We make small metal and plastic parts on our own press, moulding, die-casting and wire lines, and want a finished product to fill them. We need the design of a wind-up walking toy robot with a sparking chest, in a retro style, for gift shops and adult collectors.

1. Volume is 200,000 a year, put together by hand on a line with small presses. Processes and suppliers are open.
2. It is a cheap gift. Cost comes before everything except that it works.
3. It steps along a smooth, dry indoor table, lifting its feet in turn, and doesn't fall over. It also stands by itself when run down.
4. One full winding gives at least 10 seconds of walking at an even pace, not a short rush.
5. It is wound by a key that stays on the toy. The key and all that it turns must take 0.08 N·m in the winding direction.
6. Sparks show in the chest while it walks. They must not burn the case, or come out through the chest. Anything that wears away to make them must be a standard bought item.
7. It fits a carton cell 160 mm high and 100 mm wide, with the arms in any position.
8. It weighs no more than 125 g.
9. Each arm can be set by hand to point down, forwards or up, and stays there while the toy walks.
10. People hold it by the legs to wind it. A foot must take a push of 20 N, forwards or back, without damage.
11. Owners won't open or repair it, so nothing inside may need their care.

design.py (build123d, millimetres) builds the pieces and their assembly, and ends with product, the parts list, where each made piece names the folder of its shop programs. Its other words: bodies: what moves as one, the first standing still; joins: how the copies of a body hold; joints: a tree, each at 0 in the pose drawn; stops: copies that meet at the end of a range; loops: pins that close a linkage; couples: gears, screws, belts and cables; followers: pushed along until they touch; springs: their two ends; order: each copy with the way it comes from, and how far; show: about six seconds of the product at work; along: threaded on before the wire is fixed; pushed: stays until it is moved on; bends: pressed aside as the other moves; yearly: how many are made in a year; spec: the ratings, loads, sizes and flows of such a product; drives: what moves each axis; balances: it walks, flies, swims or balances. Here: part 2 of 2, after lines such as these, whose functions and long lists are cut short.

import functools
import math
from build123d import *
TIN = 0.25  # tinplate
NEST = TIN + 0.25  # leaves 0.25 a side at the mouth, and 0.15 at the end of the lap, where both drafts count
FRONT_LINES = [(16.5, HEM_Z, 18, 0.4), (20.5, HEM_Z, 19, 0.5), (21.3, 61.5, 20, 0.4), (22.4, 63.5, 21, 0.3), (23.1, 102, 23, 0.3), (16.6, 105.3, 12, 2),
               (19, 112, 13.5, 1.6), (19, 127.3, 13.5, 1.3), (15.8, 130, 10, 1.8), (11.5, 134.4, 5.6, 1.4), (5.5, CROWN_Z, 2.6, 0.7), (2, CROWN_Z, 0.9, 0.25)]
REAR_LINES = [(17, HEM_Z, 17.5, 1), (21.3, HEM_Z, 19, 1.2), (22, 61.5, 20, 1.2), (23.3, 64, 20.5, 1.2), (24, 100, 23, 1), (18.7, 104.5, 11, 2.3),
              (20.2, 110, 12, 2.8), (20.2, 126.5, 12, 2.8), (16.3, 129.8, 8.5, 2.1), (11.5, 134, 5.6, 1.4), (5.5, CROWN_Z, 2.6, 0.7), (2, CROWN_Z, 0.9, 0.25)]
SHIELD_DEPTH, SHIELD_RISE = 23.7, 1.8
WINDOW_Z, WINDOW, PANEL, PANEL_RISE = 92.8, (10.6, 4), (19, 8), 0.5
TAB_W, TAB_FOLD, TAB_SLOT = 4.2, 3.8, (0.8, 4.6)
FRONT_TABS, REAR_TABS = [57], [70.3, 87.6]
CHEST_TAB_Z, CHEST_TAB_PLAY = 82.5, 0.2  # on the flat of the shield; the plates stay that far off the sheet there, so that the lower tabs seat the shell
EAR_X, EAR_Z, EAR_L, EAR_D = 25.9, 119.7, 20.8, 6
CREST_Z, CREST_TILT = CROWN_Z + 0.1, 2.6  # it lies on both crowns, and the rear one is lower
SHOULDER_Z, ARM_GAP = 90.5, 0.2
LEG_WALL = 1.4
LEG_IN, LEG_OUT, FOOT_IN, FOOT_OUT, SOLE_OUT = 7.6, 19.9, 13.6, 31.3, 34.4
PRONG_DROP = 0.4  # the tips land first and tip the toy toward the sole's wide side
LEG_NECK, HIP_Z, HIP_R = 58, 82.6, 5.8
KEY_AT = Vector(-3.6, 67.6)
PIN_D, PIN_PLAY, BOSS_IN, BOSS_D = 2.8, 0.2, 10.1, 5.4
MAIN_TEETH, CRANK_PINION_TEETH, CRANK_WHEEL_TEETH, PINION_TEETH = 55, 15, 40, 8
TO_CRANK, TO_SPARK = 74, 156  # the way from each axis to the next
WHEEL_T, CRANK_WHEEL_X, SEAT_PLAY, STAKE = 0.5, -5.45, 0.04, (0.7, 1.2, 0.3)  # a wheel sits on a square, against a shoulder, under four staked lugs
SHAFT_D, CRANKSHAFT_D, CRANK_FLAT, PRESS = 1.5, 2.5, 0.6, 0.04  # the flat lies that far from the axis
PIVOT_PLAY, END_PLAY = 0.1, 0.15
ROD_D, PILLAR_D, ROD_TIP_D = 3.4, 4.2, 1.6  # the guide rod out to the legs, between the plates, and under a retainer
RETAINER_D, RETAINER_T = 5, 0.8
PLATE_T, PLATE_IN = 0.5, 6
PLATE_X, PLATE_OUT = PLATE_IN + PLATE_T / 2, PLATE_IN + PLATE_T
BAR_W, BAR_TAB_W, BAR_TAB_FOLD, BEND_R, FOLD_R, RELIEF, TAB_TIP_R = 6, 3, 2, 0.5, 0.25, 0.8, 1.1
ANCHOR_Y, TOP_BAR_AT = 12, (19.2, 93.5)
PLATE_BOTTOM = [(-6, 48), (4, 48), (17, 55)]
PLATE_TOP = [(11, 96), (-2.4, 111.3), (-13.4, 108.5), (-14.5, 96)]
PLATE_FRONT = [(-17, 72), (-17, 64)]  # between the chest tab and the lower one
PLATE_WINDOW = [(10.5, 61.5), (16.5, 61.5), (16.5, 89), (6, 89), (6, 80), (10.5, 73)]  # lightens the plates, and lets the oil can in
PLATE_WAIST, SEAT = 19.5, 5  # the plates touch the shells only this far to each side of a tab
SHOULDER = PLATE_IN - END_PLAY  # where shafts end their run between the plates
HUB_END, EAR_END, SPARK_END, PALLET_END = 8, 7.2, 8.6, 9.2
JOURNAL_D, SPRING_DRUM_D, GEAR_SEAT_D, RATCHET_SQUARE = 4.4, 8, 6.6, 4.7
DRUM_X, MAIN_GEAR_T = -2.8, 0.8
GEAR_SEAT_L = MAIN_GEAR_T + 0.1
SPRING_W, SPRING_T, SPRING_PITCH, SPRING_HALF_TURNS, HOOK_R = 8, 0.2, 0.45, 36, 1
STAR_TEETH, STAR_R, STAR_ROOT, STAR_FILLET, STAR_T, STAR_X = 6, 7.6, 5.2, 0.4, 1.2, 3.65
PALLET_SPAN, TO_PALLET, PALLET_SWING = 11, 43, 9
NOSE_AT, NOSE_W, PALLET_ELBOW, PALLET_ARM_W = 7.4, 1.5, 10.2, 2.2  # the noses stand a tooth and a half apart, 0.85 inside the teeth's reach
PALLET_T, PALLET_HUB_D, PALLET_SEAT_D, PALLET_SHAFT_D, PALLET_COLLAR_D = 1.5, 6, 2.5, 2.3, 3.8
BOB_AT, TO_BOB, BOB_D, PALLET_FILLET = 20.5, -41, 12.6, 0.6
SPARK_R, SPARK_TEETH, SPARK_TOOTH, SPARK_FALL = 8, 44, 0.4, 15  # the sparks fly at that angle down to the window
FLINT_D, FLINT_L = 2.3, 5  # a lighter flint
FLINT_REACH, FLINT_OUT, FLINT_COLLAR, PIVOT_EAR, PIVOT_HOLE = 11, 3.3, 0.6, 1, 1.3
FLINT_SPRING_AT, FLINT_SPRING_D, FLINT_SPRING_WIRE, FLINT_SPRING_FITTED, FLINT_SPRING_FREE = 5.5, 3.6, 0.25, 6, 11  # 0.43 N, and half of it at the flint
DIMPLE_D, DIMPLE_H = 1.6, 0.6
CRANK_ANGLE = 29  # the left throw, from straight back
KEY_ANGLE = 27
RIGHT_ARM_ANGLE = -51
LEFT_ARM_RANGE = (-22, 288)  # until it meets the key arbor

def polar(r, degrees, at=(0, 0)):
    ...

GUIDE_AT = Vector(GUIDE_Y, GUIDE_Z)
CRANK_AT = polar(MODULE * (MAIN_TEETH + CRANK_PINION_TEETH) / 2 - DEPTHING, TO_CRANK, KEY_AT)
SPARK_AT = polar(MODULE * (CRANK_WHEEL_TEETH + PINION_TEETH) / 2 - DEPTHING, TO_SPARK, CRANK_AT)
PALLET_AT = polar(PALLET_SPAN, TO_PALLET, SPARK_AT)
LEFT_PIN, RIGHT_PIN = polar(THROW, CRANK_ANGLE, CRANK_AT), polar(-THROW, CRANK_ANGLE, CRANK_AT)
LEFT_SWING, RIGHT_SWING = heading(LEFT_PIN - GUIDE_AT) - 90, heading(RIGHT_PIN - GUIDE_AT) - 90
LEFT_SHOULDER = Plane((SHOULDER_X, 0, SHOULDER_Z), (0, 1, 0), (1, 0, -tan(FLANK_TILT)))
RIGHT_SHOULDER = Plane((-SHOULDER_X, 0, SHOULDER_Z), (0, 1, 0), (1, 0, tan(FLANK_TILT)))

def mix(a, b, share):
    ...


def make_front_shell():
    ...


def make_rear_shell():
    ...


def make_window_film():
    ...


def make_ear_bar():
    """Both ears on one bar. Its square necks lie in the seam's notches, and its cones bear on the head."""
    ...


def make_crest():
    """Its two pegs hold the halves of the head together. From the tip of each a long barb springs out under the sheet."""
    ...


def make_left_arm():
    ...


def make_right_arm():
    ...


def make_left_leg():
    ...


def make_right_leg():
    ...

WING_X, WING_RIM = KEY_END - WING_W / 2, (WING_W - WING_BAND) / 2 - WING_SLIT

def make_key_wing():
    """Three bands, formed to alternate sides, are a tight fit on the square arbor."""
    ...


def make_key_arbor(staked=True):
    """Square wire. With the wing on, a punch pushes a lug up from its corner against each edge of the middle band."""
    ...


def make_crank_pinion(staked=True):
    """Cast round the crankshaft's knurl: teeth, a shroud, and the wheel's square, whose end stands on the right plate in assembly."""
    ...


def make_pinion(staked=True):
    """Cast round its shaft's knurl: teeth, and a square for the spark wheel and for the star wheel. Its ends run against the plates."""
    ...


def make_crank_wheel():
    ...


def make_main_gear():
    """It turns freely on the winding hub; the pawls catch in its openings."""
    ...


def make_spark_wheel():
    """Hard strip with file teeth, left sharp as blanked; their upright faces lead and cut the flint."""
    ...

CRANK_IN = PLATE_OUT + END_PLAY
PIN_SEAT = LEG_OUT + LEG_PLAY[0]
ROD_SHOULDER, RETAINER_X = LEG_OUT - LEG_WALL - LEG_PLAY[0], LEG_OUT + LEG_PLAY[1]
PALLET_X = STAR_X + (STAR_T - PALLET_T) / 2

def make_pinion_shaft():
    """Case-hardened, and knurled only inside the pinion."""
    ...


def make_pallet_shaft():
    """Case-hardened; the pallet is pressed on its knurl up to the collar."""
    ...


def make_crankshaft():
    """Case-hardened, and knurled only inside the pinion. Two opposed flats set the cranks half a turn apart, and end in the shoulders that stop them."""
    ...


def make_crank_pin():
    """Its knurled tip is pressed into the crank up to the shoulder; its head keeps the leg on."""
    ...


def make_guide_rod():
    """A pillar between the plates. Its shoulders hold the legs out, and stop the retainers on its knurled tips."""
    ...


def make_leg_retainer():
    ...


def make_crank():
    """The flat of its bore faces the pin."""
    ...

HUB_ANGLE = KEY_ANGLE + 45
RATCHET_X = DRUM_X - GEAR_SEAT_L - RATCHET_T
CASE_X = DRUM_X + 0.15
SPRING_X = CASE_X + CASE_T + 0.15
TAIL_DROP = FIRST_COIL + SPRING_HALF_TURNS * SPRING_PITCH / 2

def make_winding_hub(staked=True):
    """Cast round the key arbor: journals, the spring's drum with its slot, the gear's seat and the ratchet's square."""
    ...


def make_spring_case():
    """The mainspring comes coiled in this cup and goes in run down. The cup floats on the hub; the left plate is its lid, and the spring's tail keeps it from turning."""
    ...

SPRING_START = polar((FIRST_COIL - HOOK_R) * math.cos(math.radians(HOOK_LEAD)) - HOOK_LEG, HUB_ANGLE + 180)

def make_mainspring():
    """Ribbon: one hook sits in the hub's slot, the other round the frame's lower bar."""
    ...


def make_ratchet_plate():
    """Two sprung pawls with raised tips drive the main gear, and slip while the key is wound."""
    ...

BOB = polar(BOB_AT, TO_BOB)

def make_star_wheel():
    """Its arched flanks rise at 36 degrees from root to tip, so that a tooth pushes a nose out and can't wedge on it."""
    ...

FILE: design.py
def make_pallet():
    """Both noses move straight toward the star's axis. Each tooth throws one out and the other in; reversing the bob 12 times a turn holds the walk to its pace."""
    with BuildPart() as pallet:
        with BuildSketch():
            for side in (-1, 1):
                elbow, nose = (polar(r, TO_PALLET + side * 270 / STAR_TEETH, SPARK_AT - PALLET_AT) for r in (PALLET_ELBOW, NOSE_AT))
                SlotCenterPoint(elbow / 2, elbow, PALLET_ARM_W)
                SlotCenterPoint((elbow + nose) / 2, nose, NOSE_W)
            SlotCenterPoint(BOB / 2, BOB, PALLET_ARM_W)
            Circle(PALLET_HUB_D / 2)
            with Locations(BOB):
                Circle(BOB_D / 2)
            offset(amount=PALLET_FILLET)  # out and back, which rounds the inside corners
            offset(amount=-PALLET_FILLET)
            Circle((PALLET_SEAT_D - PRESS) / 2, mode=Mode.SUBTRACT)
        extrude(amount=PALLET_T)
    return pallet.part


# ---------------------------------------------------------------- Flint
FLINT_PIVOT = polar(FLINT_REACH, SPARK_FALL, polar(SPARK_R + FLINT_OUT, 90 + SPARK_FALL, SPARK_AT))
FLINT_ARM = Location(FLINT_PIVOT, 180 + SPARK_FALL)  # x runs along the arm, y toward the wheel


def dimple():
    """The raised cone that centres the flint spring, and the hollow behind it."""
    with BuildPart() as cone:
        Cone(DIMPLE_D / 2 + DIMPLE_H, DIMPLE_D / 2, DIMPLE_H, align=(Align.CENTER, Align.CENTER, Align.MIN))
    return cone.part, Pos(0, 0, -PLATE_T) * cone.part


def flint_arm_outline():
    with BuildSketch() as arm:
        ear, tongue = PIVOT_EAR / 2, 2.5
        half = [(-1.2, SHOULDER), (-ear, SHOULDER), (-ear, PLATE_OUT + 0.1), (-0.2, EAR_END), (0.2, EAR_END), (ear, PLATE_OUT + 0.1), (ear, SHOULDER), (1.5, SHOULDER),
                (FLINT_SPRING_AT - 2, tongue), (FLINT_REACH + tongue, tongue)]
        Polygon(*((x, -y) for x, y in half), *half[::-1], align=None)
        fillet(arm.vertices().filter_by_position(Axis.X, -2, FLINT_REACH), 0.25)
        fillet(arm.vertices().group_by(Axis.X)[-1], tongue - 0.1)
    return arm.sketch


def make_flint_arm():
    """Its ears pivot in the plates, and a drawn collar grips the flint. The spring bears on its +z face."""
    with BuildPart() as arm:
        extrude(flint_arm_outline(), amount=PLATE_T)
        raised, hollow = dimple()
        with Locations((FLINT_SPRING_AT, 0, PLATE_T)):
            add(raised)
            add(hollow, mode=Mode.SUBTRACT)
        with Locations((FLINT_REACH, 0, PLATE_T)):
            Cylinder((FLINT_D - PRESS + PLATE_T) / 2, FLINT_COLLAR, align=(Align.CENTER, Align.CENTER, Align.MIN))
            Hole((FLINT_D - PRESS) / 2)
    return arm.part


def make_flint():
    with BuildPart() as flint:
        Cylinder(FLINT_D / 2, FLINT_L, align=(Align.CENTER, Align.CENTER, Align.MIN))
    return flint.part


def make_flint_spring():
    with BuildPart() as spring:
        with BuildSketch():
            Circle(FLINT_SPRING_D / 2)
            Circle(FLINT_SPRING_D / 2 - FLINT_SPRING_WIRE, mode=Mode.SUBTRACT)
        extrude(amount=FLINT_SPRING_FITTED)
    return spring.part


# ---------------------------------------------------------------- Frame
# Three bars are bent up from the right plate. x runs across a bar, y back into the plate.
SEAT_BAR = FLINT_ARM * Pos(FLINT_SPRING_AT, -FLINT_SPRING_FITTED - PLATE_T)
BARS = [SEAT_BAR, Pos(ANCHOR_Y, KEY_AT.Y - TAIL_DROP + HOOK_R), Location(TOP_BAR_AT, 180)]
BAR_FOOT = PLATE_T / 2 + BEND_R  # from a bar's middle plane to where its bend begins


def shell_depth(side, z, x):
    """How far the outside of a shell's chest or back lies from the seam."""
    lines = FRONT_LINES if side < 0 else REAR_LINES
    low, high = next((a, b) for a, b in zip(lines[1:], lines[2:]) if a[1] <= z <= b[1])
    depth, _, arch, sag = mix(low, high, (z - low[1]) / (high[1] - low[1]))
    return depth - sag * (x / arch) ** 2 - NEST * (side > 0)


def shell_tabs():
    """For each tab: its side, its height, the depth of the plate's edge beside it, and of the shell under its fold."""
    tabs = [(side, z, shell_depth(side, z - TAB_W, PLATE_OUT) - TIN, shell_depth(side, z + TAB_W / 2, PLATE_X - TAB_FOLD))
            for side, heights in ((-1, FRONT_TABS), (1, REAR_TABS)) for z in heights]
    return [*tabs, (-1, CHEST_TAB_Z, SHIELD_DEPTH - TIN - CHEST_TAB_PLAY, SHIELD_DEPTH)]


def plate_outline():
    (_, z0, front, _), (_, z1, low, _), (_, z2, high, _), (_, z3, chest, _) = shell_tabs()
    with BuildSketch() as plate:
        back = [(low, z1 - SEAT), (low, z1 + SEAT), (PLATE_WAIST, z1 + SEAT + 2), (PLATE_WAIST, z2 - SEAT - 2), (high, z2 - SEAT), (high, PLATE_TOP[0][1])]
        Polygon((-front, z0 - SEAT + 0.5), *PLATE_BOTTOM, *back, *PLATE_TOP, (-chest, z3 + SEAT - 0.5), (-chest, z3 - SEAT + 0.5), *PLATE_FRONT,
                (-front, z0 + SEAT - 0.5), align=None)
        Polygon(*PLATE_WINDOW, align=None, mode=Mode.SUBTRACT)
        fillet(plate.vertices(), 1.5)
        for at, d in ((KEY_AT, JOURNAL_D), (CRANK_AT, CRANKSHAFT_D), (SPARK_AT, SHAFT_D), (PALLET_AT, SHAFT_D), (GUIDE_AT, ROD_D),
                      (FLINT_PIVOT, PIVOT_HOLE - PIVOT_PLAY)):
            with Locations(at):
                Circle((d + PIVOT_PLAY) / 2, mode=Mode.SUBTRACT)
    return plate.sketch


def fold(before, after, radius, width):
    """A strip that comes along +x, turns at the origin and leaves along +y; its width lies along z."""
    half = PLATE_T / 2
    with BuildPart() as strip:
        with BuildSketch() as section:
            Polygon((-before, -half), (half, -half), (half, after), (-half, after), (-half, half), (-before, half), align=None)
            fillet(section.vertices().sort_by_distance((-half, half))[0], radius)
            fillet(section.vertices().sort_by_distance((half, -half))[0], radius + PLATE_T)
        extrude(amount=width / 2, both=True)
    return strip.part


def tab(reach, turned, width, folded):
    """A tab along +x from the origin, with a rounded tip that finds its slot. Folded, it turns to +y over a face that lies at reach."""
    with BuildPart() as part:
        if folded:
            with Locations((reach + PLATE_T / 2, 0)):
                add(fold(reach + PLATE_T / 2, turned, FOLD_R, width))
        else:
            Box(reach + PLATE_T / 2 + turned - (2 - math.pi / 2) * (FOLD_R + PLATE_T / 2), PLATE_T, width, align=(Align.MIN, Align.CENTER, Align.CENTER))
        fillet(part.faces().sort_by(Axis.Y if folded else Axis.X)[-1].edges().filter_by(Axis.Z, reverse=True), TAB_TIP_R)
    return part.part


def frame_plate(outline, hand, folded):
    """A plate on z = 0 with its four tabs, which fold inward over the shells."""
    with BuildPart() as plate:
        extrude(outline, amount=PLATE_T)
        for side, z, edge, outside in shell_tabs():
            with Locations(Plane((side * edge, z, PLATE_T / 2), (side, 0, 0), (0, side * hand, 0)).location):
                add(tab(outside - edge, TAB_FOLD, TAB_W, folded))
    return plate.part


def make_left_plate(folded=True):
    with BuildSketch() as outline:
        add(plate_outline())
        with Locations(BARS):
            RectangleRounded(BAR_TAB_W + 0.3, PLATE_T + 0.25, 0.15, mode=Mode.SUBTRACT)
    return frame_plate(outline.sketch, 1, folded)


def right_plate_outline():
    """The plate is cut back to the foot of each bar, with a relief beside the bend."""
    with BuildSketch() as outline:
        add(plate_outline())
        for bar, outward in zip(BARS, (1, 1, -1)):
            inner = -outward * (BAR_W / 2 + RELIEF)
            with Locations(bar * Pos(inner + outward * BAR_W * 1.5, BAR_FOOT)):
                Rectangle(3 * BAR_W, 17, align=(Align.CENTER, Align.MAX), mode=Mode.SUBTRACT)
            with Locations(bar * Pos(inner + outward * RELIEF / 2, BAR_FOOT)):
                SlotCenterToCenter(RELIEF, RELIEF, rotation=90, mode=Mode.SUBTRACT)
    return outline.sketch.faces().sort_by(SortBy.AREA)[-1]


def make_right_plate(folded=True):
    """Its bars space the plates and seat the flint spring and the mainspring; their tabs fold over the left plate."""
    span = 2 * PLATE_IN + PLATE_T
    with BuildPart() as plate:
        add(frame_plate(right_plate_outline(), -1, folded))
        for bar in BARS:
            with Locations(bar * Plane((0, 0, PLATE_T / 2), (0, -1, 0), (-1, 0, 0)).location):
                add(fold(BAR_FOOT + 0.1, span - PLATE_T / 2, BEND_R, BAR_W))
            with Locations(bar * Plane((0, 0, span), (0, 0, 1), (-1, 0, 0)).location):
                add(tab(PLATE_T, BAR_TAB_FOLD, BAR_TAB_W, folded))
        raised, hollow = dimple()
        with Locations(SEAT_BAR * Pos(0, PLATE_T / 2, PLATE_OUT) * Rot(-90, 0, 0)):
            add(raised)
            add(hollow, mode=Mode.SUBTRACT)
    return plate.part


# ---------------------------------------------------------------- Assembly
TORSO = Pos(0, 0, HIP_Z + PRONG_DROP) * Rot(-RIGHT_SWING, 0, 0) * Pos(0, -RIGHT_PIN.X, -RIGHT_PIN.Y)  # on the right leg, which stands upright
SIDE_VIEW = TORSO * Plane.YZ.location
FLIP = Rot(180, 0, 0)


def on_axis(at=(0, 0), x=0, angle=0):
    return SIDE_VIEW * Pos(Vector(at) + Vector(0, 0, x)) * Rot(0, 0, angle)


def meshing(angle, teeth, pinion_teeth, way):
    """The turn of a pinion whose gap takes the tooth of a wheel at that angle."""
    return way + 180 + (180 - (angle - way) * teeth) / pinion_teeth


CRANK_TEETH_ANGLE = meshing(HUB_ANGLE, MAIN_TEETH, CRANK_PINION_TEETH, TO_CRANK)
SPARK_ANGLE = meshing(CRANK_TEETH_ANGLE, CRANK_WHEEL_TEETH, PINION_TEETH, TO_SPARK)
FLINT_FACE = SIDE_VIEW * FLINT_ARM * Rot(90, 0, 0)  # on the arm's middle plane, z toward the spring
CREST = on_axis((0, CREST_Z), 0, -CREST_TILT)
LEFT_ARM = TORSO * LEFT_SHOULDER.location * Pos(0, 0, ARM_GAP)
RIGHT_ARM = TORSO * RIGHT_SHOULDER.location * Pos(0, 0, -ARM_GAP) * Rot(0, 0, RIGHT_ARM_ANGLE)

if __name__ == "__main__":
    crank, pin, retainer = make_crank(), make_crank_pin(), make_leg_retainer()
    assembly = Compound(children=[
        TORSO * make_front_shell(),  # Front shell-1
        TORSO * make_rear_shell(),  # Rear shell-1
        TORSO * Plane.XZ.location * Pos(0, WINDOW_Z, SHIELD_DEPTH + PANEL_RISE) * make_window_film(),  # Window film-1
        TORSO * Pos(0, 0, EAR_Z) * make_ear_bar(),  # Ear bar-1
        CREST * make_crest(),  # Crest-1
        LEFT_ARM * make_left_arm(),  # Left arm-1
        RIGHT_ARM * make_right_arm(),  # Right arm-1
        on_axis(LEFT_PIN, 0, LEFT_SWING) * Pos(0, -HIP_Z) * make_left_leg(),  # Left leg-1
        on_axis(RIGHT_PIN, 0, RIGHT_SWING) * Pos(0, -HIP_Z) * make_right_leg(),  # Right leg-1
        on_axis(x=-PLATE_OUT) * make_right_plate(),  # Right plate-1
        on_axis(x=PLATE_IN) * make_left_plate(),  # Left plate-1
        on_axis(KEY_AT, 0, HUB_ANGLE) * make_key_arbor(),  # Key arbor-1
        on_axis(KEY_AT, WING_X, KEY_ANGLE + 90) * make_key_wing(),  # Key wing-1
        on_axis(KEY_AT, 0, HUB_ANGLE) * make_winding_hub(),  # Winding hub-1
        on_axis(KEY_AT, RATCHET_X, HUB_ANGLE) * make_ratchet_plate(),  # Ratchet plate-1
        on_axis(KEY_AT, DRUM_X - (GEAR_SEAT_L + MAIN_GEAR_T) / 2, HUB_ANGLE) * make_main_gear(),  # Main gear-1
        on_axis(KEY_AT, SPRING_X) * make_mainspring(),  # Mainspring-1
        on_axis(KEY_AT, CASE_X) * make_spring_case(),  # Spring case-1
        on_axis(CRANK_AT, 0, CRANK_ANGLE) * make_crankshaft(),  # Crankshaft-1
        on_axis(CRANK_AT, 0, CRANK_TEETH_ANGLE) * make_crank_pinion(),  # Crank pinion-1
        on_axis(CRANK_AT, CRANK_WHEEL_X, CRANK_TEETH_ANGLE) * make_crank_wheel(),  # Crank wheel-1
        on_axis(CRANK_AT, CRANK_IN, CRANK_ANGLE) * crank,  # Crank-1
        on_axis(CRANK_AT, -CRANK_IN, CRANK_ANGLE + 180) * FLIP * crank,  # Crank-2
        on_axis(LEFT_PIN, PIN_SEAT) * pin,  # Crank pin-1
        on_axis(RIGHT_PIN, -PIN_SEAT) * FLIP * pin,  # Crank pin-2
        on_axis(GUIDE_AT) * make_guide_rod(),  # Guide rod-1
        on_axis(GUIDE_AT, RETAINER_X) * retainer,  # Leg retainer-1
        on_axis(GUIDE_AT, -RETAINER_X - RETAINER_T) * retainer,  # Leg retainer-2
        on_axis(SPARK_AT) * make_pinion_shaft(),  # Pinion shaft-1
        on_axis(SPARK_AT, 0, SPARK_ANGLE) * make_pinion(),  # Pinion-1
        on_axis(SPARK_AT, -WHEEL_T / 2, SPARK_ANGLE) * make_spark_wheel(),  # Spark wheel-1
        on_axis(SPARK_AT, STAR_X, SPARK_ANGLE) * make_star_wheel(),  # Star wheel-1
        on_axis(PALLET_AT) * make_pallet_shaft(),  # Pallet shaft-1
        on_axis(PALLET_AT, PALLET_X) * make_pallet(),  # Pallet-1
        FLINT_FACE * Pos(0, 0, -PLATE_T / 2) * make_flint_arm(),  # Flint arm-1
        FLINT_FACE * Pos(FLINT_REACH, 0, -FLINT_OUT) * make_flint(),  # Flint-1
        FLINT_FACE * Pos(FLINT_SPRING_AT, 0, PLATE_T / 2) * make_flint_spring(),  # Flint spring-1
    ])


def point(at, x=0):
    return list(on_axis(at, x).position)


def way(place, along=(0, 0, 1)):
    return list((place * Pos(along)).position - place.position)


LEFT, RIGHT = [1, 0, 0], [-1, 0, 0]
AHEAD, BEHIND = (way(TORSO, (0, side, 0)) for side in (-1, 1))
TINPLATE = {"material": "steel DC01", "finish": "satin steel"}
GREY = {"material": "ABS", "finish": "#6b6e6b plastic"}
STRIP = {"material": "steel DC01", "finish": "steel"}
WIRE = {"material": "cold-heading steel C10C", "finish": "steel"}
ZINC = {"material": "zinc", "finish": "zinc"}
HARD = {"material": "spring steel", "finish": "steel"}
MADE = {
    "Front shell": TINPLATE, "Rear shell": TINPLATE, "Window film": {"material": "PET", "finish": "#c0282c clear plastic"},
    "Ear bar": GREY, "Crest": GREY, "Left arm": GREY, "Right arm": GREY, "Left leg": GREY, "Right leg": GREY,
    "Right plate": {**STRIP, "set": True}, "Left plate": {**STRIP, "set": True},
    "Key arbor": {"material": "steel C45", "finish": "blackened steel", "set": True}, "Key wing": {**STRIP, "finish": "nickel"},
    "Winding hub": {**ZINC, "set": True},
    "Ratchet plate": {**HARD, "flexible": True}, "Mainspring": {**HARD, "flexible": True}, "Spring case": STRIP, "Main gear": STRIP,
    "Crankshaft": WIRE, "Crank pinion": {**ZINC, "set": True}, "Crank wheel": STRIP, "Crank": ZINC,
    "Crank pin": WIRE, "Guide rod": WIRE, "Leg retainer": STRIP, "Pinion shaft": WIRE, "Pinion": {**ZINC, "set": True},
    "Star wheel": STRIP, "Pallet": STRIP, "Pallet shaft": WIRE, "Spark wheel": HARD, "Flint arm": STRIP, "Flint spring": HARD,
}


def hinge(name, moves, at, on="frame", **more):
    return {"name": name, "type": "hinge", "on": on, "moves": moves, "at": at, "axis": LEFT, **more}


def put(copy, side=None, travel=20):
    return {"put": [copy], "from": side, "travel": travel} if side else {"put": [copy]}


product = {
    "name": "Wind-up walking toy robot",
    "yearly": 200000,
    "pieces": {
        **{name: {"folder": name.lower().replace(" ", "_"), **words} for name, words in MADE.items()},
        "Flint": {"bought": "lighter flint 2.3 x 5", "material": "ferrocerium", "finish": "dark grey paint", "grams": 0.14},
    },
    "bodies": {
        "frame": ["Front shell-1", "Rear shell-1", "Right plate-1", "Left plate-1"],
        "main gear": ["Main gear-1"],
        "key": ["Key arbor-1", "Key wing-1", "Winding hub-1", "Ratchet plate-1"],
        "crank": ["Crankshaft-1", "Crank pinion-1", "Crank wheel-1", "Crank-1", "Crank-2", "Crank pin-1", "Crank pin-2"],
        "spark wheel": ["Pinion shaft-1", "Pinion-1", "Spark wheel-1", "Star wheel-1"],
        "pallet": ["Pallet shaft-1", "Pallet-1"],
        "flint arm": ["Flint arm-1", "Flint-1"],
        "left leg": ["Left leg-1"], "right leg": ["Right leg-1"], "left arm": ["Left arm-1"], "right arm": ["Right arm-1"],
    },
    "joins": [
        ["Right plate-1", "Left plate-1", "stake"],  # here and on the shells, tabs are folded over, not upset
        *[[plate, shell, "stake"] for plate in ("Right plate-1", "Left plate-1") for shell in ("Front shell-1", "Rear shell-1")],
        ["Crest-1", "Front shell-1", "snap"], ["Crest-1", "Rear shell-1", "snap"], ["Window film-1", "Front shell-1", "glue"],
        ["Winding hub-1", "Key arbor-1", "overmould"], ["Winding hub-1", "Ratchet plate-1", "stake"], ["Key arbor-1", "Key wing-1", "stake"],
        ["Crank pinion-1", "Crankshaft-1", "overmould"], ["Crank pinion-1", "Crank wheel-1", "stake"],
        *[[f"Crank-{k}", other, "press"] for k in (1, 2) for other in ("Crankshaft-1", f"Crank pin-{k}")],
        *[[f"Leg retainer-{k}", "Guide rod-1", "press"] for k in (1, 2)],
        ["Pinion-1", "Pinion shaft-1", "overmould"], ["Pinion-1", "Spark wheel-1", "stake"], ["Pinion-1", "Star wheel-1", "stake"],
        ["Pallet-1", "Pallet shaft-1", "press"], ["Flint-1", "Flint arm-1", "crimp"],
    ],
    "joints": [
        hinge("run", "main gear", point(KEY_AT)),  # forward only, as long as the spring lasts
        hinge("wind", "key", point(KEY_AT), on="main gear", holds_by=["Ratchet plate-1", "Main gear-1"]),  # one way, until the spring is coiled tight
        hinge("crank", "crank", point(CRANK_AT)),
        hinge("pallet", "pallet", point(PALLET_AT), range=[-PALLET_SWING, PALLET_SWING]),  # only where a nose meets a gap of the star
        hinge("spark", "spark wheel", point(SPARK_AT)),
        hinge("flint", "flint arm", point(FLINT_PIVOT), range=[-10, 0]),  # with a new flint; it follows the wear past 0, and only its spring limits the lift
        hinge("left hip", "left leg", point(LEFT_PIN, BOSS_IN + 5), on="crank"),
        hinge("right hip", "right leg", point(RIGHT_PIN, -BOSS_IN - 5), on="crank"),
        hinge("left shoulder", "left arm", list(LEFT_ARM.position), axis=way(LEFT_ARM), range=list(LEFT_ARM_RANGE), holds_by=["Left arm-1", "Front shell-1"]),
        hinge("right shoulder", "right arm", list(RIGHT_ARM.position), axis=way(RIGHT_ARM), holds_by=["Right arm-1", "Front shell-1"]),
    ],
    "stops": [{"joint": "left shoulder", "at": end, "between": ["Left arm-1", "Key arbor-1"]} for end in LEFT_ARM_RANGE],
    "loops": [
        {"between": [leg, "frame"], "type": "slot", "at": point(GUIDE_AT, x), "axis": LEFT, "along": way(on_axis(angle=swing), (0, 1, 0))}
        for leg, x, swing in (("left leg", LEG_OUT - LEG_WALL / 2, LEFT_SWING), ("right leg", LEG_WALL / 2 - LEG_OUT, RIGHT_SWING))
    ],
    "couples": [
        {"follows": "crank", "drive": "run", "ratio": -MAIN_TEETH / CRANK_PINION_TEETH, "between": ["Crank pinion-1", "Main gear-1"]},
        {"follows": "spark", "drive": "crank", "ratio": -CRANK_WHEEL_TEETH / PINION_TEETH, "between": ["Pinion-1", "Crank wheel-1"]},
    ],
    "followers": [{"joint": "flint", "between": ["Flint-1", "Spark wheel-1"], "toward": 1},
                  {"joint": "pallet", "between": ["Pallet-1", "Star wheel-1"], "pushed": True}],
    "bends": [["Ratchet plate-1", "Main gear-1"]],  # the pawls
    "springs": [
        {"copy": "Mainspring-1", "from": ["frame", point(BARS[1].position + Vector(BAR_W / 2, 0), SPRING_X + SPRING_W / 2)],
         "to": ["key", point(KEY_AT + SPRING_START, SPRING_X + SPRING_W / 2)]},
        {"copy": "Flint spring-1", "from": ["frame", list((FLINT_FACE * Pos(FLINT_SPRING_AT, 0, PLATE_T / 2 + FLINT_SPRING_FITTED)).position)],
         "to": ["flint arm", list((FLINT_FACE * Pos(FLINT_SPRING_AT, 0, PLATE_T / 2)).position)]},
    ],
    "drives": [{"joint": "run", "by": ["Mainspring-1", "Main gear-1"], "rated": 0.045, "peak": 0.075, "speed": 120}],  # a spring, without a controller; its torque falls from peak to rated in 4 turns
    "balances": True,
    "order": [
        # Pinions and hub are cast on their shafts, not slid on
        {"group": "crankshaft", "steps": [put("Crankshaft-1"), put("Crank pinion-1", RIGHT), put("Crank wheel-1", RIGHT)]},
        {"group": "spark", "steps": [put("Pinion shaft-1"), put("Pinion-1", RIGHT), put("Spark wheel-1", LEFT), put("Star wheel-1", LEFT)]},
        {"group": "arbor", "steps": [put("Key arbor-1"), put("Winding hub-1", RIGHT), put("Main gear-1", RIGHT), put("Ratchet plate-1", RIGHT)]},
        {"group": "spring", "steps": [put("Spring case-1"), put("Mainspring-1", LEFT)]},
        {"group": "pallet", "steps": [put("Pallet shaft-1"), put("Pallet-1", RIGHT)]},
        {"group": "flint", "steps": [put("Flint arm-1"), put("Flint-1", way(FLINT_FACE, (0, 0, -1)))]},
        # The right plate lies on a nest, whose holes keep the pivots upright. No spring pushes until the frame is shut.
        put("Right plate-1"), put("Guide rod-1", LEFT, 35), put("@crankshaft", LEFT), put("@arbor", LEFT, 35), put("@spring", LEFT, 55),
        put("@spark", LEFT), put("@pallet", LEFT), put("@flint", LEFT), put("Left plate-1", LEFT, 50),
        put("Flint spring-1", way(FLINT_FACE, (1, 0, 0))),  # squeezed, and let go over both dimples
        put("Crank-1", LEFT), put("Crank-2", RIGHT),
        put("Left leg-1", LEFT, 45), put("Right leg-1", RIGHT, 45), put("Crank pin-1", LEFT), put("Crank pin-2", RIGHT),
        put("Leg retainer-1", LEFT), put("Leg retainer-2", RIGHT),
        put("Front shell-1", AHEAD, 55), put("Ear bar-1", BEHIND), put("Left arm-1", BEHIND, 45), put("Right arm-1", BEHIND, 65),
        put("Rear shell-1", BEHIND, 35), put("Crest-1", way(CREST, (0, 1, 0)), 15), put("Window film-1", AHEAD, 10), put("Key wing-1", LEFT, 15),
    ],
    "show": [
        {"move": {"wind": -720}, "seconds": 1.5},
        {"move": {"left shoulder": 270, "right shoulder": -39}, "seconds": 1},
        {"move": {"run": 4 * 360 * CRANK_PINION_TEETH / MAIN_TEETH}, "seconds": 3.5, "steady": True},
    ],
    "spec": {"grams": 115, "size": [None, None, 140], "loads": [{"joint": "wind", "newton_metres": 0.08}]},
}
